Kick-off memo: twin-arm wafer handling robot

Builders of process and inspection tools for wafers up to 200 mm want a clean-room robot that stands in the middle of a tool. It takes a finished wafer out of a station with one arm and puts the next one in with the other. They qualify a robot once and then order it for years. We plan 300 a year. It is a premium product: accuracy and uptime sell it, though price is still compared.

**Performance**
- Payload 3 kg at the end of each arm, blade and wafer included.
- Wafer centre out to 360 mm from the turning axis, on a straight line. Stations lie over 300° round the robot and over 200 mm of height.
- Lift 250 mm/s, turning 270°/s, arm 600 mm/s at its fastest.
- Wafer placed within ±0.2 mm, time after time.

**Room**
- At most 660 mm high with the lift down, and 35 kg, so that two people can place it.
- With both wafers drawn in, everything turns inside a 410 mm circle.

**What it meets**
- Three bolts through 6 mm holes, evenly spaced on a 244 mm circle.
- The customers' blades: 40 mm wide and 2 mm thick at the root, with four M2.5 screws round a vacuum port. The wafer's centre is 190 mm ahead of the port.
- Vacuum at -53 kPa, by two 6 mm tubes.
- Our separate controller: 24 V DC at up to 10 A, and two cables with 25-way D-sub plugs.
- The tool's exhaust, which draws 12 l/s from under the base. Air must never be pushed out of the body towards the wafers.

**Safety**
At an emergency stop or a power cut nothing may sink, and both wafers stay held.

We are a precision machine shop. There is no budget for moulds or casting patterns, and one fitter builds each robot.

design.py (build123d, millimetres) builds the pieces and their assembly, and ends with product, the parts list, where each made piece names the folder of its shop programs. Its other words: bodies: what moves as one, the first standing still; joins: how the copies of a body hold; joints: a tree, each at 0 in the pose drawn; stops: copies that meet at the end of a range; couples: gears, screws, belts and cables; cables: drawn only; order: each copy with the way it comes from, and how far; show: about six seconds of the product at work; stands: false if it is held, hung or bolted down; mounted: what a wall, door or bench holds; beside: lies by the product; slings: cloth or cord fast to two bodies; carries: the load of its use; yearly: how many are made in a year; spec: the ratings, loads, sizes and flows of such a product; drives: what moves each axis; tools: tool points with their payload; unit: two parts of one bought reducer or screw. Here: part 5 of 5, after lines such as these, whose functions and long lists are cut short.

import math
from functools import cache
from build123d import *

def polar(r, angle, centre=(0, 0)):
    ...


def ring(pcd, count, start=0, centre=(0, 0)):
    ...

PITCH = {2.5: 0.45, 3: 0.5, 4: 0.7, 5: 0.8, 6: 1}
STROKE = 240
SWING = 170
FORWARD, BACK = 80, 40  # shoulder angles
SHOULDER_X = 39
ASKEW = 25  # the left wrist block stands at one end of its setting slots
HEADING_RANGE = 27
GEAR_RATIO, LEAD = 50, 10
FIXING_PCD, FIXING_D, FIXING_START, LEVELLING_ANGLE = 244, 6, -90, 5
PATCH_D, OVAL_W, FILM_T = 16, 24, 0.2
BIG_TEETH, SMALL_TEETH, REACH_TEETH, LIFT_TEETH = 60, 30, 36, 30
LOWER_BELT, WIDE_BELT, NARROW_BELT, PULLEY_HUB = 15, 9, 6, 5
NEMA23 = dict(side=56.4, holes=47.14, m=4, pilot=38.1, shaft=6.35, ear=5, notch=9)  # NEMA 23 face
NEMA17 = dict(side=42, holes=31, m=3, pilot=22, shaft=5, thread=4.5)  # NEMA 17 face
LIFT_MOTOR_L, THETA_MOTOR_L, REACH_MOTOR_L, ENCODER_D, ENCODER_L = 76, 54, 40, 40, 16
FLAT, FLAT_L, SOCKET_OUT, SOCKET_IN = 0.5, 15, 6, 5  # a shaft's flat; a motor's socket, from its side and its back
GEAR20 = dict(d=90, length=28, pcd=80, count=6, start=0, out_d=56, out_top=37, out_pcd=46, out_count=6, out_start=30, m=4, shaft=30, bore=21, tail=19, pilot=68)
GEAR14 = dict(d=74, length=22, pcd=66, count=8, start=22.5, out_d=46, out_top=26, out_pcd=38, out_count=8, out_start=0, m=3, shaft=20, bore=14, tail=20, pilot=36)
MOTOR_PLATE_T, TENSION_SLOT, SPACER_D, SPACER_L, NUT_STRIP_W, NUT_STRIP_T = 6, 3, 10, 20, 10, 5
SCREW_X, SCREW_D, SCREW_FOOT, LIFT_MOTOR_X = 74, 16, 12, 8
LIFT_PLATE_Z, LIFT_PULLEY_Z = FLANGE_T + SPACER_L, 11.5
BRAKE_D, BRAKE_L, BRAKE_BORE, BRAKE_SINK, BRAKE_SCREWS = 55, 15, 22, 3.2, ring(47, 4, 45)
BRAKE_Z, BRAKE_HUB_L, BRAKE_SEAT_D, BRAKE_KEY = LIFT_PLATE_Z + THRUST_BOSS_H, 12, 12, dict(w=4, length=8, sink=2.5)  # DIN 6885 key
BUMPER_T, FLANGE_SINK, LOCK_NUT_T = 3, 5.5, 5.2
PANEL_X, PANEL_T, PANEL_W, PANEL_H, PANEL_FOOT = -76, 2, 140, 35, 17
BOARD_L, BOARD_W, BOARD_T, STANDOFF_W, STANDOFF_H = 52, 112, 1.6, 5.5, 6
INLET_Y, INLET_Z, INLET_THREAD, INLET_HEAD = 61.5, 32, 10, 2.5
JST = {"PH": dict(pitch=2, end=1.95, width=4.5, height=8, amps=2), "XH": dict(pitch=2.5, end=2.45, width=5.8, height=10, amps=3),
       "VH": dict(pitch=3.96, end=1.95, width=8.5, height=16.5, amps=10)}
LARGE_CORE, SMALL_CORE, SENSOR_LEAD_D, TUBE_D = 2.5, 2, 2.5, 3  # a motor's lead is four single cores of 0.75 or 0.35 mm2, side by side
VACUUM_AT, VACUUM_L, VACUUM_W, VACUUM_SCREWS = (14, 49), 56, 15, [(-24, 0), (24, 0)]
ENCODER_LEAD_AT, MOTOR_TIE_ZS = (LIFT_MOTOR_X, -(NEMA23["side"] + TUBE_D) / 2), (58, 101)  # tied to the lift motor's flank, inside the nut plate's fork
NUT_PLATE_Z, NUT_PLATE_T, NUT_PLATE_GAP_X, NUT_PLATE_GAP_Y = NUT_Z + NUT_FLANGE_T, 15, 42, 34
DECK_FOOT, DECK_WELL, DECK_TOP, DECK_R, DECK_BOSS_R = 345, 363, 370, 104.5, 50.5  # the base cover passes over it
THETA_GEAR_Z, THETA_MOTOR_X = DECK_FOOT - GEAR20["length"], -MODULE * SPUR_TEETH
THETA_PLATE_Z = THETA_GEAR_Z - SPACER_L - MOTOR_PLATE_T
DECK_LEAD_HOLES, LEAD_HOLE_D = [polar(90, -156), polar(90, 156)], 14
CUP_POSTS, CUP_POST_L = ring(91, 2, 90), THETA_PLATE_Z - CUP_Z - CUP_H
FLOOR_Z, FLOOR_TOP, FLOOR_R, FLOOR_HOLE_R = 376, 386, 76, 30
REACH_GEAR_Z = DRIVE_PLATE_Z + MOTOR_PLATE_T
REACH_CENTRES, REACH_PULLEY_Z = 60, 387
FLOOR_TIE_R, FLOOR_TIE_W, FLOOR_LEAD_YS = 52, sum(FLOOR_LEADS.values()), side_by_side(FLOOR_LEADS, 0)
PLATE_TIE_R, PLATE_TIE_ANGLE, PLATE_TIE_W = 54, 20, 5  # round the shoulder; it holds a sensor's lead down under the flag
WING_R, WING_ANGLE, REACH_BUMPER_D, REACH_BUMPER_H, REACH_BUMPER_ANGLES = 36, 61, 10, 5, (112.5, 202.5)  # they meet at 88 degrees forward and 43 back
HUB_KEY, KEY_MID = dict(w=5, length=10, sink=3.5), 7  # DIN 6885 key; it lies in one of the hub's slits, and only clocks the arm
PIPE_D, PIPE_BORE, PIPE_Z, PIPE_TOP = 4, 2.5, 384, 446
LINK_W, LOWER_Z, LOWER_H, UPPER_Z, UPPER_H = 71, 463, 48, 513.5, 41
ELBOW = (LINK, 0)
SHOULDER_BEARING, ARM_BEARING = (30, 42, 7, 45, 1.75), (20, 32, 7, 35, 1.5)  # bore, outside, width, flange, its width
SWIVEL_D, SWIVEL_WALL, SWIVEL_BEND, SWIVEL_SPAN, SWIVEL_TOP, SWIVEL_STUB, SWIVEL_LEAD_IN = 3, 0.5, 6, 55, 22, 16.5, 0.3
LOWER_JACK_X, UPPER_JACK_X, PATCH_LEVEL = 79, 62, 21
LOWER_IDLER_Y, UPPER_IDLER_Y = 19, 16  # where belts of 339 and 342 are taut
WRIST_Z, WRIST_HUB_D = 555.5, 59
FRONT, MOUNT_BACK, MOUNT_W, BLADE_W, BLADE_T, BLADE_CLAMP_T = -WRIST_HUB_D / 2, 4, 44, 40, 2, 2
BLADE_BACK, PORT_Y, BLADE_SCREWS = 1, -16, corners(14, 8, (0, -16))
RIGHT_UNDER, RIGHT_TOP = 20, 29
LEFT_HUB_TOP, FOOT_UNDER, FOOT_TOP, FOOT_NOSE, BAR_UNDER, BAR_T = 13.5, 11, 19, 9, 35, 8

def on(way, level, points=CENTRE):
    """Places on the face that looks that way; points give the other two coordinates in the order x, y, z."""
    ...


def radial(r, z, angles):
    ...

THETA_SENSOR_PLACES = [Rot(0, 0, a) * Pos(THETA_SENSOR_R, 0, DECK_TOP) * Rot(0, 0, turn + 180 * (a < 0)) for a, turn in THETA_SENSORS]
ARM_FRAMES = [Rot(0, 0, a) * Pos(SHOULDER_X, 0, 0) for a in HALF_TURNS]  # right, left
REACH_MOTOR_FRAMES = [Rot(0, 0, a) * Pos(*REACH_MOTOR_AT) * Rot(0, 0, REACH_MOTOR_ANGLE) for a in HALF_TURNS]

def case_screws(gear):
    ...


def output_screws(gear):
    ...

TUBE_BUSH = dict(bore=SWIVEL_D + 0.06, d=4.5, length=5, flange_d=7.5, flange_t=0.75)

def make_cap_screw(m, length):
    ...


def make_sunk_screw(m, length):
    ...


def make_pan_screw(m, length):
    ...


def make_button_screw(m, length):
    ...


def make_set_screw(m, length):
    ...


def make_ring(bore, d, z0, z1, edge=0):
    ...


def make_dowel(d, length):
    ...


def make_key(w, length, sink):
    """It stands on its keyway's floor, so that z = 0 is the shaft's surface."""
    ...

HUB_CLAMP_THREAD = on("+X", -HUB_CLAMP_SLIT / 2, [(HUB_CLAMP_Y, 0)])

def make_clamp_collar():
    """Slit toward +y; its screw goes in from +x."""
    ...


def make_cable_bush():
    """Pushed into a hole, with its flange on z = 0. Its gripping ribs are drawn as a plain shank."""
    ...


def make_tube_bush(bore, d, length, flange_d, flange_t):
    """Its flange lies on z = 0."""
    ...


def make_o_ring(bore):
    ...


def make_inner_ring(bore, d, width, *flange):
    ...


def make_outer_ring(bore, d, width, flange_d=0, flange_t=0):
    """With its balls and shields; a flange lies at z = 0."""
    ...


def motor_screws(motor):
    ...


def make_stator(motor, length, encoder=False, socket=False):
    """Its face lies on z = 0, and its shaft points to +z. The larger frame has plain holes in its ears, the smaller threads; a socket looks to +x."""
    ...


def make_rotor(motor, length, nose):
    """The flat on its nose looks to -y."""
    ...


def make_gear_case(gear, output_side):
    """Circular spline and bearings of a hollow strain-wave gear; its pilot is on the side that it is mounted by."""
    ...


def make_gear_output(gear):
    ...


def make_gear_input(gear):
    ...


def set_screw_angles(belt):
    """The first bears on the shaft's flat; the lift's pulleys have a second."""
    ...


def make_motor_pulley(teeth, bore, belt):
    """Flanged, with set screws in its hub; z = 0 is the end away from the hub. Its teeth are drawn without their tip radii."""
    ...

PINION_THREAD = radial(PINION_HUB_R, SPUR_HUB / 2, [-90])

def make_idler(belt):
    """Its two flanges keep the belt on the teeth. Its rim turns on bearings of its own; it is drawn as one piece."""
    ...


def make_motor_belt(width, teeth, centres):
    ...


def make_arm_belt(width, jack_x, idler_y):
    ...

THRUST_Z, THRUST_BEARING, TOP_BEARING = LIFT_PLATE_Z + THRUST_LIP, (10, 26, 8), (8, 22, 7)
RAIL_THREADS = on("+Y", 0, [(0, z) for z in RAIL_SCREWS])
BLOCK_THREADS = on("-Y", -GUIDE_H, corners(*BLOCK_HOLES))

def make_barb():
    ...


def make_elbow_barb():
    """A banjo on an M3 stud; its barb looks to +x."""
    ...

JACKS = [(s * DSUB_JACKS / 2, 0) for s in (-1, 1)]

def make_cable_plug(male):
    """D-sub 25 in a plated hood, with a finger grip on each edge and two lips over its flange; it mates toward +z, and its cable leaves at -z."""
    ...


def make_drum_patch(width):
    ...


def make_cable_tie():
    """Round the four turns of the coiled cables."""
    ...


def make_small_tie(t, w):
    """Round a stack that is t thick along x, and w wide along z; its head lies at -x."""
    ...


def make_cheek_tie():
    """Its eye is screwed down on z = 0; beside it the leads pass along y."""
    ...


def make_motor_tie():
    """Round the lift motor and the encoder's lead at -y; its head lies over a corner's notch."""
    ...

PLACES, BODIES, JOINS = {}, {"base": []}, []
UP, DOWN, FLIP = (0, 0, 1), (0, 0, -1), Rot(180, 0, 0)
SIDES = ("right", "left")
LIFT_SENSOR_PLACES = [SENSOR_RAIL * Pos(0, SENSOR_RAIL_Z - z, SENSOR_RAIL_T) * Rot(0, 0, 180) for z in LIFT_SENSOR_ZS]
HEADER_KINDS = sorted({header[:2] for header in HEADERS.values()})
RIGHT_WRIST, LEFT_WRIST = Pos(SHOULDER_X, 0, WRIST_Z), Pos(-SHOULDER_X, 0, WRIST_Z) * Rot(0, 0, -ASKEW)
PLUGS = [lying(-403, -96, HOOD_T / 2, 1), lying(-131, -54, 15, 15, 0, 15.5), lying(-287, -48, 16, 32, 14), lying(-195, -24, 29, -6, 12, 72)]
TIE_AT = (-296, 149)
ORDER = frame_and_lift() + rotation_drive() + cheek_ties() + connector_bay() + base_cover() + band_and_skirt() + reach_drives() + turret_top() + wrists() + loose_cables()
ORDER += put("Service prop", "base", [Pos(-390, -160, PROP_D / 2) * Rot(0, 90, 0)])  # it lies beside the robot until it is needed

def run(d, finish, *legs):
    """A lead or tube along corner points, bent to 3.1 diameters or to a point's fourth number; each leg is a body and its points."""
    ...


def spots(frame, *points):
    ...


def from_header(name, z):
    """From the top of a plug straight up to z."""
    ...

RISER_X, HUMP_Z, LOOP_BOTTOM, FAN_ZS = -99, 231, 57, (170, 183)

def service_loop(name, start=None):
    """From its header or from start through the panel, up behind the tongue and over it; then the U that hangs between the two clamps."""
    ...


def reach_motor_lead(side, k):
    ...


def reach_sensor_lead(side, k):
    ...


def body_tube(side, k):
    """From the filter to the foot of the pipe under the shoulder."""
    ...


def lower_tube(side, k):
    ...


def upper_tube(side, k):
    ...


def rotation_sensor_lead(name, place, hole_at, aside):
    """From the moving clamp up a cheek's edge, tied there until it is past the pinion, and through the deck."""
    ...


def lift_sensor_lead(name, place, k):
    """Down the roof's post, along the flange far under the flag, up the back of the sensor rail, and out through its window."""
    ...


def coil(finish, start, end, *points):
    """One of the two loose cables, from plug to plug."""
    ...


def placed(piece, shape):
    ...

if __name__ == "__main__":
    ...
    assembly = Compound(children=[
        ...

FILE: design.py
        *placed("Motor tie", make_motor_tie()),  # Motor tie
        *placed("Cheek tie", make_cheek_tie()),  # Cheek tie
        *placed("Floor tie", make_small_tie(FLOOR_TOP - FLOOR_Z + SENSOR_LEAD_D, FLOOR_TIE_W)),  # Floor tie
        *placed("Plate tie", make_small_tie(MOTOR_PLATE_T + SENSOR_LEAD_D, PLATE_TIE_W)),  # Plate tie
        *placed("Cable bush", make_cable_bush()),  # Cable bush
        *placed("Reach gear case", make_gear_case(GEAR14, output_side=False)),  # Reach gear case
        *placed("Reach gear output", make_gear_output(GEAR14)),  # Reach gear output
        *placed("Reach gear input", make_gear_input(GEAR14)),  # Reach gear input
        *placed("Reach motor stator", make_stator(NEMA17, REACH_MOTOR_L, socket=True)),  # Reach motor stator
        *placed("Reach motor rotor", make_rotor(NEMA17, REACH_MOTOR_L, 20)),  # Reach motor rotor
        *placed("Reach motor pulley", make_motor_pulley(REACH_TEETH, NEMA17["shaft"], NARROW_BELT)),  # Reach motor pulley
        *placed("Reach pulley", make_motor_pulley(REACH_TEETH, GEAR14["shaft"], NARROW_BELT)),  # Reach pulley
        *placed("Reach belt", make_motor_belt(NARROW_BELT, REACH_TEETH, REACH_CENTRES)),  # Reach belt
        *placed("Reach bumper", make_ring(3.2, REACH_BUMPER_D, 0, REACH_BUMPER_H, edge=0.3)),  # Reach bumper
        *placed("Clamp collar", make_clamp_collar()),  # Clamp collar
        *placed("Vacuum pipe", make_ring(PIPE_BORE, PIPE_D, PIPE_Z, PIPE_TOP, edge=0.3)),  # Vacuum pipe
        *placed("Pipe seal", make_o_ring(PIPE_D)),  # Pipe seal
        *placed("Elbow barb", make_elbow_barb()),  # Elbow barb
        *placed("Shoulder bearing inner ring", make_inner_ring(*SHOULDER_BEARING)),  # Shoulder bearing inner ring
        *placed("Shoulder bearing outer ring", make_outer_ring(*SHOULDER_BEARING)),  # Shoulder bearing outer ring
        *placed("Key", make_key(**HUB_KEY)),  # Key
        *placed("Arm bearing inner ring", make_inner_ring(*ARM_BEARING)),  # Arm bearing inner ring
        *placed("Arm bearing outer ring", make_outer_ring(*ARM_BEARING)),  # Arm bearing outer ring
        *placed("Tube bush", make_tube_bush(**TUBE_BUSH)),  # Tube bush
        *placed("Idler", make_idler(WIDE_BELT)),  # Idler
        *placed("Wide idler", make_idler(LOWER_BELT)),  # Wide idler
        *placed("Lower belt", make_arm_belt(LOWER_BELT, LOWER_JACK_X, LOWER_IDLER_Y)),  # Lower belt
        *placed("Link patch", make_ring(0, PATCH_D, 0, FILM_T)),  # Link patch
        *placed("Upper belt", make_arm_belt(WIDE_BELT, UPPER_JACK_X, UPPER_IDLER_Y)),  # Upper belt
        *placed("Round patch", make_drum_patch(PATCH_D)),  # Round patch
        *placed("Oval patch", make_drum_patch(OVAL_W)),  # Oval patch
        *placed("Barb", make_barb()),  # Barb
        *placed("O-ring", make_o_ring(3)),  # O-ring
        *placed("Heading screw", make_cap_screw(3, 10)),  # Heading screw
        *placed("Socket plug", make_cable_plug(male=False)),  # Socket plug
        *placed("Pin plug", make_cable_plug(male=True)),  # Pin plug
        *placed("Cable tie", make_cable_tie()),  # Cable tie
        *placed("Dowel 3x8", make_dowel(3, 8)),  # Dowel 3x8
        *placed("Dowel 4x12", make_dowel(4, 12)),  # Dowel 4x12
        *placed("Dowel 4x16", make_dowel(4, 16)),  # Dowel 4x16
        *placed("Button screw M3x10", make_button_screw(3, 10)),  # Button screw M3x10
        *placed("Button screw M4x10", make_button_screw(4, 10)),  # Button screw M4x10
        *placed("Pan screw M3x6", make_pan_screw(3, 6)),  # Pan screw M3x6
        *placed("Pan screw M4x8", make_pan_screw(4, 8)),  # Pan screw M4x8
        *placed("Pan screw M4x16", make_pan_screw(4, 16)),  # Pan screw M4x16
        *placed("Pan screw M4x22", make_pan_screw(4, 22)),  # Pan screw M4x22
        *placed("Screw M3x6", make_cap_screw(3, 6)),  # Screw M3x6
        *placed("Screw M3x8", make_cap_screw(3, 8)),  # Screw M3x8
        *placed("Screw M3x10", make_cap_screw(3, 10)),  # Screw M3x10
        *placed("Screw M3x12", make_cap_screw(3, 12)),  # Screw M3x12
        *placed("Screw M3x16", make_cap_screw(3, 16)),  # Screw M3x16
        *placed("Screw M3x20", make_cap_screw(3, 20)),  # Screw M3x20
        *placed("Screw M3x25", make_cap_screw(3, 25)),  # Screw M3x25
        *placed("Screw M3x30", make_cap_screw(3, 30)),  # Screw M3x30
        *placed("Screw M3x45", make_cap_screw(3, 45)),  # Screw M3x45
        *placed("Screw M4x10", make_cap_screw(4, 10)),  # Screw M4x10
        *placed("Screw M4x12", make_cap_screw(4, 12)),  # Screw M4x12
        *placed("Screw M4x16", make_cap_screw(4, 16)),  # Screw M4x16
        *placed("Screw M4x20", make_cap_screw(4, 20)),  # Screw M4x20
        *placed("Screw M4x30", make_cap_screw(4, 30)),  # Screw M4x30
        *placed("Screw M4x35", make_cap_screw(4, 35)),  # Screw M4x35
        *placed("Screw M4x60", make_cap_screw(4, 60)),  # Screw M4x60
        *placed("Screw M5x12", make_cap_screw(5, 12)),  # Screw M5x12
        *placed("Screw M5x16", make_cap_screw(5, 16)),  # Screw M5x16
        *placed("Screw M5x20", make_cap_screw(5, 20)),  # Screw M5x20
        *placed("Screw M5x80", make_cap_screw(5, 80)),  # Screw M5x80
        *placed("Set screw M3x4", make_set_screw(3, 4)),  # Set screw M3x4
        *placed("Set screw M4x10", make_set_screw(4, 10)),  # Set screw M4x10
        *placed("Set screw M4x12", make_set_screw(4, 12)),  # Set screw M4x12
        *placed("Set screw M6x8", make_set_screw(6, 8)),  # Set screw M6x8
        *placed("Sunk screw M2.5x6", make_sunk_screw(2.5, 6)),  # Sunk screw M2.5x6
        *placed("Sunk screw M2.5x8", make_sunk_screw(2.5, 8)),  # Sunk screw M2.5x8
        *placed("Sunk screw M2.5x10", make_sunk_screw(2.5, 10)),  # Sunk screw M2.5x10
        *placed("Sunk screw M3x8", make_sunk_screw(3, 8)),  # Sunk screw M3x8
        *placed("Sunk screw M3x12", make_sunk_screw(3, 12)),  # Sunk screw M3x12
    ])


# ======== Product

PLATE, SHEET, SHAFT, STRIP = "aluminium 6061-T6", "aluminium 5052-H32", "stainless steel 303", "stainless steel 304"
MADE = {
    (PLATE, "aluminium"): [
        "Base flange", "Lift plate", "Plate spacer", "Cover lug", "Carriage cheek", "Nut plate", "Tie bar", "Deck",
        "Middle band", "Rotation motor plate", "Spindle", "Turret floor", "Pipe foot", "Lower pillar", "Upper pillar", "Drive plate",
        "Top disc", "Turret shell", "Lower link", "Upper link", "Lower lid", "Upper lid", "Elbow cap", "Tension lever",
        "Right wrist block", "Left wrist foot", "Bracket post", "Bracket bar", "Blade clamp", "Band clamp", "Belt guard", "Service prop"],
    (PLATE, "dark grey anodised"): ["Rotation wheel", "Shoulder housing", "Elbow post", "Elbow pulley", "Wrist pulley"],
    ("mild steel S235", "nickel"): ["Guide post", "Top bridge"],  # with the carriage's web, 80 N/mm and 13 Hz at the blades at full lift
    ("steel C45", "nickel"): ["Stop dog"],
    (SHEET, "aluminium"): ["Base cover", "Skirt", "Carriage web", "Right duct strip", "Foot duct strip", "Bar duct strip"],
    (SHEET, "black paint"): ["Rating plate"],
    (SHAFT, "stainless steel"): ["Top housing", "Coupling hub", "Shoulder shaft", "Elbow shaft", "Wrist shaft", "Shoulder spacer", "Elbow spacer", "Wrist spacer"],
    (STRIP, "stainless steel"): ["Connector panel", "Bay roof", "Nut strip", "Dog keeper", "Sensor rail", "Lift flag", "Rotation flag", "Reach flag", "Swivel pipe"],
    ("acetal (POM)", "white plastic"): ["Cable clamp", "Guard tube", "Pipe guide"],
    ("PA12", "white plastic"): ["Coil cup", "Coil drum"],
    ("phenolic laminate", "#b8935a plastic"): ["Blanking shim"],
    ("FR4", "green"): ["Junction board"],
}
STANDARDS = {"Screw": "ISO4762", "Sunk screw": "ISO10642", "Pan screw": "ISO7045", "Button screw": "ISO7380", "Set screw": "ISO4026", "Dowel": "ISO2338"}


def threads(places, m, depth, male=False, pitch=None):
    return [{"male": male, "d": m, "pitch": pitch or PITCH[m], "from": a, "to": b} for a, b in (spots(p, (0, 0, 0), (0, 0, -depth)) for p in places)]


def bought(name, grams, finish="steel", material="steel", **more):
    return {"bought": name, "grams": grams, "finish": finish, "material": material, **more}


def bought_bearing(name, called, grams):
    return {f"{name} inner ring": bought(called, 0.35 * grams), f"{name} outer ring": bought(called, 0.65 * grams)}


def bought_motor(name, called, grams, tapped_holes=()):
    return {f"{name} stator": bought(called, 0.78 * grams, "blackened steel", threads=list(tapped_holes)), f"{name} rotor": bought(called, 0.22 * grams)}


def bought_gear(name, called, unit, grams, case_threads=()):
    return {f"{name} case": bought(called, 0.7 * grams, threads=list(case_threads)), f"{name} input": bought(called, 0.07 * grams),
            f"{name} output": bought(called, 0.23 * grams, threads=threads(on("+Z", unit["out_top"], output_screws(unit)), unit["m"], 9))}


def bought_pulley(teeth, bore, belt, grams):
    set_screws = radial(bore / 2 + 5, belt + 3 + PULLEY_HUB / 2, set_screw_angles(belt))
    return bought(f"timing pulley 3GT, {teeth} teeth, for belt {belt}, bore {bore}", grams, "aluminium", "aluminium", threads=threads(set_screws, 3, 5))


def bought_belt(length, width):
    return bought(f"timing belt {length}-3GT-{width}, aramid-corded polyurethane", round(0.0025 * length * width), "black rubber", "rubber")


def bought_film(name):
    return bought(f"adhesive polyester patch {name}", 0.1, "#d4d6da plastic", "PET")


def hexagon_post(name, height, stud):
    return bought(name, 0.2 * height, "nickel", "brass", threads=threads(on("+Z", 0), 3, stud, male=True) + threads(on("+Z", height), 3, min(height - 1, 8)))


GUIDE, BALL_SCREW, INLET = "linear guide size 15, rail 330 tapped from below, two blocks", "ball screw 16 x 10 with flanged nut DIN 69051 B, 45 long, ends machined", "push-in fitting M5 for tube 6"
BRAKE = "flat spring-applied brake 24 V 7 W, 1.3 N m, with hub of bore 12"
BOUGHT = {
    **bought_motor("Lift motor", "closed-loop stepper motor NEMA 23 x 76, two-phase, 5 A, 1.8 mH, 2.3 N m, with encoder 24 V 40 mA", 1150),
    **bought_motor("Rotation motor", "stepper motor NEMA 23 x 54, two-phase, 5 A, 0.85 mH, 1.2 N m, with socket", 700),
    **bought_motor("Reach motor", "stepper motor NEMA 17 x 40, two-phase, 2 A, 2.6 mH, 0.45 N m, with socket", 300,
                   threads(on("+Z", 0, motor_screws(NEMA17)), NEMA17["m"], NEMA17["thread"])),
    **bought_gear("Rotation gear", "strain wave reducer size 20, 50:1, hollow shaft, 25 N m, with cross-roller output bearing for 90 N m of tilt", GEAR20, 1380),
    **bought_gear("Reach gear", "strain wave reducer size 14, 50:1, hollow shaft, cross-roller output bearing, 5.4 N m", GEAR14, 710,
                  threads(on("-Z", 0, case_screws(GEAR14)), 3, GEAR14["length"])),
    **bought_bearing("Thrust bearing", "angular contact ball bearing 7000, 10 x 26 x 8, matched pair", 19),
    **bought_bearing("Top bearing", "shielded ball bearing 608ZZ, 8 x 22 x 7", 12),
    **bought_bearing("Shoulder bearing", "flanged ball bearing F6806VV, 30 x 42 x 7, rubber seals, clean-room grease", 27),
    **bought_bearing("Arm bearing", "flanged ball bearing F6804VV, 20 x 32 x 7, rubber seals, clean-room grease", 20),
    "Lift brake": bought(BRAKE, 200, "blackened steel"), "Lift brake hub": bought(BRAKE, 22),
    "Guide rail": bought(GUIDE, 350, threads=threads(RAIL_THREADS, 4, 8)),
    "Guide block": bought(GUIDE, 60, threads=threads(BLOCK_THREADS, 3, 5)),
    "Ball screw": bought(BALL_SCREW, 490, threads=threads(on("+Z", THRUST_Z + 1), 10, LOCK_NUT_T + 1, male=True, pitch=0.75)),
    "Ball nut": bought(BALL_SCREW, 210),
    "Lock nut": bought("self-locking bearing nut M10 x 0.75, 18 across", 5, threads=threads(on("+Z", LOCK_NUT_T), 10, LOCK_NUT_T, pitch=0.75)),
    "Thrust shim": bought("shim ring DIN 988 19 x 26 x 0.3, picked in steps of 0.05", 0.6),
    "Stop pin": bought("hardened dowel pin ISO 8734 6 x 14", 3),
    "Screw pulley": bought_pulley(LIFT_TEETH, 8, WIDE_BELT, 22),
    "Lift motor pulley": bought_pulley(LIFT_TEETH, NEMA23["shaft"], WIDE_BELT, 22),
    "Rotation pinion": bought("acetal spur gear, module 1, 60 teeth, 8 wide, on a metal hub of bore 6.35", 42, "white plastic", "acetal (POM)", threads=threads(PINION_THREAD, 3, 4.8)),
    "Reach motor pulley": bought_pulley(REACH_TEETH, NEMA17["shaft"], NARROW_BELT, 24),
    "Reach pulley": bought_pulley(REACH_TEETH, GEAR14["shaft"], NARROW_BELT, 19),
    "Lift belt": bought_belt(222, WIDE_BELT), "Reach belt": bought_belt(228, NARROW_BELT),
    "Lower belt": bought_belt(339, LOWER_BELT),  # allowed 300 N running and 500 at a stall; the rated reach torque pulls 175, and the motor's peak 454
    "Upper belt": bought_belt(342, WIDE_BELT),
    "Idler": bought("smooth belt idler 16 x 11, two flanges, bore 4, with its own bearings", 8, "aluminium", "aluminium"),
    "Wide idler": bought("smooth belt idler 16 x 17, two flanges, bore 4, with its own bearings", 12, "aluminium", "aluminium"),
    "Key": bought("parallel key DIN 6885 A 5 x 5 x 10", 2), "Brake key": bought("parallel key DIN 6885 A 4 x 4 x 8", 1),
    "Clamp collar": bought("slit clamp collar 24 x 45 x 10 for a screw M5", 80, "blackened steel", threads=threads(HUB_CLAMP_THREAD, 5, 13)),
    "Reach bumper": bought("urethane stop roller 10 x 5 on a steel sleeve, bore 3.2", 1, "black rubber", "rubber"),
    "Buffer": bought("urethane buffer 8 x 8 x 16, 95 Shore A", 1.2, "black rubber", "rubber"),
    "Lower bumper": {"bought": "FOOT 10x3"},
    "Upper bumper": bought("urethane stop washer 42 x 30 x 3", 2.4, "black rubber", "rubber"),
    "Photo sensor": bought("slotted photo sensor 24 V 15 mA, NPN, slot 5, with plug-in lead", 4, "black plastic", "PC"),
    "Vacuum unit": bought("vacuum unit: normally open 3/2 solenoid valve 24 V 1 W, check valve, filter and vacuum switch", 75, "light grey plastic", "PBT-GF30"),
    "Vacuum inlet": bought("bulkhead union M5 to tube 4", 8, "nickel", "brass", threads=threads(on("+Z", 0), INLET_THREAD, 12, male=True, pitch=1) + threads(on("+Z", INLET_HEAD), 5, 6)),
    "Inlet fitting": bought(INLET, 3.5, "nickel", "brass", threads=threads(on("+Z", 0), 5, 4, male=True)),
    "Inlet collar": bought(INLET, 0.7, "#4a78d0 plastic", "acetal (POM)"),
    "Inlet nut": bought("bulkhead nut M10 x 1, 12 across flats", 1.5, "nickel", "brass", threads=threads(on("+Z", 3), INLET_THREAD, 3, pitch=1)),
    "Barb": bought("barb fitting M3 for tube 3, with its gasket", 0.5, "nickel", "brass", threads=threads(on("+Z", 0), 3, 3, male=True)),
    "Tube bush": bought("flanged plastic plain bush 3 x 4.5 x 5", 0.1, "dark grey plastic", "PA6"),
    "Elbow barb": bought("barb elbow M3 for tube 4, with its gasket", 1.5, "nickel", "brass", threads=threads(on("+Z", 0), 3, 3, male=True)),
    "Vacuum pipe": bought("polished stainless tube 4 x 2.5, 62 long, ends chamfered", 3.7, "stainless steel", "stainless steel 304"),
    "Pipe seal": {"bought": "ORING 4x1.5", "material": "rubber FKM"},
    "O-ring": {"bought": "ORING 3x1.5", "material": "rubber FKM"},
    "Nut": {"bought": "ISO10511 M3", "finish": "stainless steel"},
    "Cable bush": bought("ribbed nylon push-in bush for hole 14, bore 11", 0.5, "black plastic", "PA6"),
    "Panel grommet": bought("oblong rubber grommet for a hole 76 x 14 in sheet 2", 2.5, "black rubber", "rubber EPDM"),
    "Bundle grip": bought("slit rubber cable insert 17, six holes", 1.8, "black rubber", "rubber NBR"),
    "Standoff": hexagon_post("hexagon standoff M3 x 6, male and female", STANDOFF_H, 6),
    "Roof post": hexagon_post("hexagon standoff M3 x 35, male and female", PANEL_H, 6),
    "Cup post": hexagon_post("hexagon standoff M3 x 60, male and female", CUP_POST_L, 6),
    "Jack post": hexagon_post("D-sub jack post M3", 4.2, 6),
    "Motor socket": bought("D-sub 25 right-angle connector, pins, 5 A", 14, "zinc steel", threads=threads(on("+Z", 0, JACKS), 3, 5)),
    "Signal socket": bought("D-sub 25 right-angle connector, sockets, 5 A", 14, "zinc steel", threads=threads(on("+Z", 0, JACKS), 3, 5)),
    **{f"Header {series} {pins}-way": bought(f"JST {series} connector, {pins}-way header with plug, {JST[series]['amps']} A", 0.1 * pins * JST[series]["amps"], "white plastic", "PA6")
       for series, pins in HEADER_KINDS},
    "Socket plug": bought("D-sub 25 cable plug, sockets, in a plated hood", 35, "#9a9da3 plastic", "ABS"),
    "Pin plug": bought("D-sub 25 cable plug, pins, in a plated hood", 35, "#9a9da3 plastic", "ABS"),
    "Cable tie": bought("cable tie 4.6 x 150", 1, "black plastic", "PA6"),
    **{name: bought("cable tie 2.5 x 100", 0.3, "black plastic", "PA6") for name in ("Band tie", "Rail tie", "Post tie", "Floor tie", "Plate tie")},
    "Motor tie": bought("heat-stabilised cable tie 2.5 x 250", 0.7, "black plastic", "PA6"),
    "Cheek tie": bought("cable tie 3.5 x 150 with a mounting eye for M4", 0.8, "black plastic", "PA6"),
    "Coil band": bought("flat cable sleeve 29 x 3.6 with six channels, 590 long", 35, "light grey plastic", "TPU"),
    "Link patch": bought_film("16 round"), "Round patch": bought_film("16 round"), "Oval patch": bought_film("24 x 16"),
    "Heading screw": {"bought": "ISO4762 M3x10", "finish": "stainless steel"},
    **{name: {"bought": f"{STANDARDS[kind]} {size}", "finish": "stainless steel"} for name in PLACES for kind, _, size in [name.rpartition(" ")] if kind in STANDARDS and size[-1].isdigit()},
}


def hinge(name, on_body, moves, at, sense=1, **more):
    return {"name": name, "type": "hinge", "on": on_body, "moves": moves, "at": list(at), "axis": [0, 0, sense], **more}


def arm_joints(k):
    """A positive shoulder angle takes the wrist forward; the belts turn the elbow back by twice that, and hold the wrist's heading."""
    side, frame, sense = SIDES[k], ARM_FRAMES[k], 2 * k - 1
    shoulder, elbow, wrist, driver = spots(frame, (0, 0, LOWER_Z), (*ELBOW, UPPER_Z), (0, 0, WRIST_Z), (0, 0, REACH_GEAR_Z))
    return [hinge(f"{side} shoulder", "turret", f"{side} lower link", shoulder, sense, range=[-BACK, FORWARD]),
            hinge(f"{side} elbow", f"{side} lower link", f"{side} upper link", elbow, sense, range=[-2 * FORWARD, 2 * BACK]),
            hinge(f"{side} wrist", f"{side} upper link", f"{side} wrist", wrist, sense, range=[-BACK, FORWARD]),
            hinge(f"{side} gear input", "turret", f"{side} input", driver, sense),
            hinge(f"{side} motor", "turret", f"{side} rotor", spots(REACH_MOTOR_FRAMES[k], (0, 0, REACH_GEAR_Z))[0], sense)]


def arm_couples(k):
    side, n = SIDES[k], k + 1
    return [{"follows": f"{side} elbow", "drive": f"{side} shoulder", "ratio": -BIG_TEETH / SMALL_TEETH, "between": [f"Elbow pulley-{n}", f"Shoulder housing-{n}"], "belt": f"Lower belt-{n}"},
            {"follows": f"{side} wrist", "drive": f"{side} elbow", "ratio": -SMALL_TEETH / BIG_TEETH, "between": [f"Wrist pulley-{n}", f"Elbow post-{n}"], "belt": f"Upper belt-{n}"},
            {"follows": f"{side} gear input", "drive": f"{side} shoulder", "ratio": -GEAR_RATIO, "between": [f"Reach gear input-{n}", f"Reach gear output-{n}"], "unit": True},
            {"follows": f"{side} motor", "drive": f"{side} gear input", "between": [f"Reach motor pulley-{n}", f"Reach pulley-{n}"], "belt": f"Reach belt-{n}"}]


BLADE_Z, ENCODER_Z = WRIST_Z + RIGHT_TOP - BLADE_T / 2, LIFT_PLATE_Z + MOTOR_PLATE_T + LIFT_MOTOR_L + ENCODER_L / 2
THETA_SOCKET = (THETA_MOTOR_X, -NEMA23["side"] / 2 - SOCKET_OUT, THETA_PLATE_Z - THETA_MOTOR_L + SOCKET_IN)

product = {
    "name": "Twin-arm wafer transfer robot",
    "yearly": 300,
    "pieces": {**{name: {"folder": name.lower().replace(" ", "_"), "material": material, "finish": finish} for (material, finish), names in MADE.items() for name in names}, **BOUGHT},
    "bodies": BODIES,
    "joins": JOINS,  # set screws, and all screws in the arms and on parts that turn, go in with a medium thread locker
    "joints": [
        {"name": "lift", "type": "slide", "on": "base", "moves": "carriage", "at": [0, 0, NUT_PLATE_Z], "axis": UP, "range": [0, STROKE]},  # from bumper to bumper; it works in the 224 between the limits
        hinge("lift screw", "base", "lift screw", (SCREW_X, 0, THRUST_Z)),
        hinge("lift motor", "base", "lift rotor", (LIFT_MOTOR_X, 0, LIFT_PLATE_Z)),
        hinge("rotation", "carriage", "turret", (0, 0, DECK_FOOT), range=[-SWING, SWING]),
        hinge("rotation gear input", "carriage", "rotation input", (0, 0, THETA_GEAR_Z)),
        hinge("rotation motor", "carriage", "rotation rotor", (THETA_MOTOR_X, 0, THETA_PLATE_Z)),
        *arm_joints(0), *arm_joints(1),
        hinge("left heading", "left wrist", "left block", (-SHOULDER_X, 0, WRIST_Z), range=[0, HEADING_RANGE], holds_by=["Heading screw-1", "Left wrist foot-1"]),  # set once, by hand
    ],
    "stops": [  # those of the rotation and the shoulders lie 3 degrees or more beyond their ranges, and are buffered
        {"joint": "lift", "at": 0, "between": ["Carriage cheek-1", "Lower bumper-1"]},
        {"joint": "lift", "at": STROKE, "between": ["Nut plate-1", "Upper bumper-1"]},
        *[{"joint": "left heading", "at": at, "between": ["Left wrist foot-1", "Heading screw-1"]} for at in (0, HEADING_RANGE)],
    ],
    "slings": [["Coil band-1", "carriage", "turret"]],  # clamped to the cup and tied to the drum, it winds up and unwinds between them
    "couples": [
        {"follows": "lift screw", "drive": "lift", "ratio": -360 / LEAD, "between": ["Ball screw-1", "Ball nut-1"], "unit": True},
        {"follows": "lift motor", "drive": "lift screw", "between": ["Lift motor pulley-1", "Screw pulley-1"], "belt": "Lift belt-1"},
        {"follows": "rotation gear input", "drive": "rotation", "ratio": -GEAR_RATIO, "between": ["Rotation gear input-1", "Rotation gear output-1"], "unit": True},
        {"follows": "rotation motor", "drive": "rotation gear input", "ratio": -1, "between": ["Rotation pinion-1", "Rotation wheel-1"]},
        *arm_couples(0), *arm_couples(1),
    ],
    # What the steppers give on 48 V, after the losses in their gearing; their torque falls with speed:
    #   lift, 0.99 N m at 1500 rpm: 520 N at 250 mm/s, twice the load of 245 N with both payloads; the brake on the screw holds 3.7 times the 0.35 N m that this turns back
    #   rotation, 0.74 N m at 2250 rpm, of which the sealed gear's drag takes 0.36: 17 N m at 270 deg/s, where 6.4 bring the loaded turret with rotor,
    #     spur gears and gear input, 0.34 kg m2 in all, to speed in a quarter of a second
    #   reach, 0.31 N m at 1650 rpm, of which the gear's drag takes 0.15: 7 N m at 200 deg/s, which is 700 mm/s at the wrist, where 1.8 speed a payload up by 2 m/s2
    "drives": [
        {"joint": "lift", "by": ["Lift motor stator-1", "Lift motor rotor-1"], "rated": 500, "peak": 700, "speed": 250, "brake": True},
        {"joint": "rotation", "by": ["Rotation motor stator-1", "Rotation motor rotor-1"], "rated": 15, "peak": 30, "speed": 270},
        *[{"joint": f"{side} shoulder", "by": [f"Reach motor stator-{k + 1}", f"Reach motor rotor-{k + 1}"], "rated": 5, "peak": 13, "speed": 200} for k, side in enumerate(SIDES)],
    ],
    "tools": [{"on": "Right wrist block-1", "at": [0, FRONT, BLADE_Z], "payload_kg": 3},
              {"on": "Bracket bar-1", "at": spots(LEFT_WRIST, (SHOULDER_X, FRONT, BAR_UNDER + BAR_T - BLADE_T / 2))[0], "payload_kg": 3}],
    "carries": [{"on": ["Right wrist block-1"], "newtons": 30}, {"on": ["Bracket bar-1"], "newtons": 30}],

    # Supply: the controller, a box of its own, gives 24 V DC at up to 10 A and holds the four stepper drivers and the stop button's contactor.
    # Motor rail, stepped up to 48 V for all four drivers, and chopped; grey cable to socket J1; each driver limits its own current:
    #   lift and rotation motors 5 A each (J4, J5), each phase end by two pins of 5 A, a track 1.6 wide and a JST VH plug of 10 A, in cores of 0.75 mm2;
    #   left and right reach motors 2 A each (J6, J7), by one pin, a track 0.7 wide and a JST XH plug of 3 A, in cores of 0.35 mm2.
    # Brake rail, 24 V 0.3 A, from the controller's brake output by J2 to J8. Diode D1 and the 33 V Zener D5 quench its coil, so that it closes in 20 ms.
    #   The stop button and a power cut drop the brake rail at once; the drivers hold on for 0.2 s, from the rail's capacitors, before the contactor opens.
    # Signal rail, 24 V 0.3 A, cream cable to socket J2, through fuse F1; it stays on at a stop
    #   (J10 to J17: rotation and lift home and limits, left and right home), two vacuum units (J3, J9: valve with flyback diode, and switch) and
    #   the lift motor's encoder (J18); each has its own pins of J2 to the controller. A lag of the lift, or a loss of its load, applies the brake.
    #   The other steppers count from their home sensors, with which the controller compares the counts between wafers.
    #   The valves are open to the vacuum without current, and vent only while powered: a power cut, a blown fuse or a broken lead leaves both wafers held,
    #   with 10 N against the 0.6 that the brake's stop lifts them by, and the check valves keep the suction if the pump stops too.
    # Each kind of lead has a JST plug of its own, so that none fits a header of another kind: large motors VH 4, reach motors XH 4,
    #   brake XH 2, vacuum units PH 4, and the encoder PH 5, whose fifth pin takes its screen.
    # All moving leads are fine-stranded and sold for chains, for bends of 5 diameters; the U of the loop gives them 9 or more, and the coil 7.
    # Above the turret no tube moves: at shoulder, elbow and wrist a shaft turns on a steel pipe in an O-ring.
    "cables": [
        *[lead(side, k) for k, side in enumerate(SIDES) for lead in (reach_motor_lead, reach_sensor_lead, body_tube, lower_tube, upper_tube)],
        run(LARGE_CORE, "black PVC", *service_loop("rotation motor"), ("carriage", *[(THETA_MOTOR_X, -50, z) for z in (FAN_ZS[1], THETA_SOCKET[2])], THETA_SOCKET)),
        *[rotation_sensor_lead(name, place, DECK_LEAD_HOLES[k > 0], aside) for k, (name, place, aside) in enumerate(zip(
            ("rotation limit -", "rotation home", "rotation limit +"), THETA_SENSOR_PLACES, (0, SENSOR_LEAD_D / 2, -SENSOR_LEAD_D / 2)))],
        *[lift_sensor_lead(name, place, k) for k, (name, place) in enumerate(zip(("lift limit -", "lift home", "lift limit +"), LIFT_SENSOR_PLACES))],
        run(LARGE_CORE, "black PVC", ("base", *from_header("lift motor", 44), (LIFT_MOTOR_X - NEMA23["side"] / 2, -15, 44))),
        run(TUBE_D, "grey PVC", ("base", *from_header("lift encoder", 39), (-22, -35, 43), (*ENCODER_LEAD_AT, 43), (*ENCODER_LEAD_AT, ENCODER_Z), (LIFT_MOTOR_X, -ENCODER_D / 2, ENCODER_Z))),
        run(TUBE_D, "black PVC", ("base", *from_header("brake", 44), (-25, 35, 44), (20, 35, 44), (44, 35, BRAKE_Z + 9), (*polar(BRAKE_D / 2, 120, (SCREW_X, 0)), BRAKE_Z + 9))),
        *[run(TUBE_D, "grey PVC", ("base", *from_header(f"{side} vacuum", 38.6), (VACUUM_AT[0] - 19, s * (VACUUM_AT[1] - 3), 38.6))) for side, s in zip(SIDES, (1, -1))],
        *[run(4, "#6fa8dc plastic", ("base", (PANEL_X + 10, s * INLET_Y, INLET_Z), (-58, s * INLET_Y, INLET_Z), (-44, s * VACUUM_AT[1], INLET_Z - 2), (VACUUM_AT[0] - 19, s * VACUUM_AT[1], INLET_Z - 2))) for s in (1, -1)],
        coil("#55585f plastic", PLUGS[0], PLUGS[1], (-402, -2, 8), (-392, 54, 10), (-360, 114, 16), (*TIE_AT, 17.5), (-224, 138, 18), (-178, 70, 12), (-171, -10, 6), (-178, -80, 6), (-234, -88, 6),
             (-298, -80, 14), (-352, -41, 20), (-368, 30, 24), (-350, 112, 36), (*TIE_AT, 39.5), (-210, 143, 42), (-156, 62, 33)),
        coil("#ddd9c4 plastic", PLUGS[2], PLUGS[3], (-352, 22, 35), (-386, 62, 38), (-368, 122, 27), (*TIE_AT, 28.5), (-208, 150, 26), (-152, 72, 14), (-172, -24, 17), (-206, -88, 17), (-255, -120, 7),
             (-314, -116, 6), (-364, -70, 7), (-378, 8, 7), (-362, 100, 6), (*TIE_AT, 6.5), (-236, 146, 14), (-196, 112, 46), (-186, 62, 46)),
    ],
    # Service: with the lift up, the base cover slides up inside the skirt, once its four screws and the two inlet fittings are out, and parks on the screws in the
    # posts' backs; that bares the board, the vacuum units and the lift drive, whose brake holds with the belt off; the prop goes in before hands do. The skirt drops on four screws; the rotation
    # motor then slides out of mesh in its plate's fork, and its pinion lifts off, with coil and harness left as they are. The turret's top lifts off with both arms
    # after four screws and the two clamp collars; the vacuum pipes unplug with it. An arm comes off the disc whole, and its belts are changed on the bench;
    # the jack screws set them from outside.
    "order": ORDER,
    "show": [
        {"move": {"left heading": ASKEW, "lift": 120}, "seconds": 0.9},
        {"move": {"right shoulder": FORWARD}, "seconds": 0.7},
        {"move": {"lift": 128}, "seconds": 0.2},
        {"move": {"right shoulder": -BACK}, "seconds": 0.9},
        {"move": {"left shoulder": FORWARD}, "seconds": 0.7},
        {"move": {"lift": 112}, "seconds": 0.2},
        {"move": {"left shoulder": -BACK}, "seconds": 0.9},
        {"move": {"rotation": 120, "lift": 230}, "seconds": 0.9},
        {"move": {"right shoulder": FORWARD}, "seconds": 0.9},
        {"move": {"lift": 222}, "seconds": 0.2},
        {"move": {"right shoulder": 0, "left shoulder": 0}, "seconds": 0.7},
    ],
    "mounted": ["Base flange-1"],
    "stands": False,
    "beside": ["Socket plug-1", "Socket plug-2", "Pin plug-2", "Cable tie-1", "Service prop-1"],
    "spec": {
        "grams": 30000,
        "volts": 24, "watts": 240,
        "mates": [["Base flange-1", f"holes {math.dist(*ring(FIXING_PCD, 3)[:2]):.1f}"]],  # three bolts, evenly round the flange
        "flows": [{"of": "air", "bar": 0.53, "bore": 1.2, "in": spots(ARM_FRAMES[1], (SWIVEL_SPAN, 0, UPPER_Z + SWIVEL_STUB - 1))[0],
                   "out": spots(LEFT_WRIST, (SHOULDER_X, PORT_Y, BAR_UNDER + BAR_T - BLADE_T - 1))[0]}],  # suction, through the wrist's swivel and the bracket
    },
}
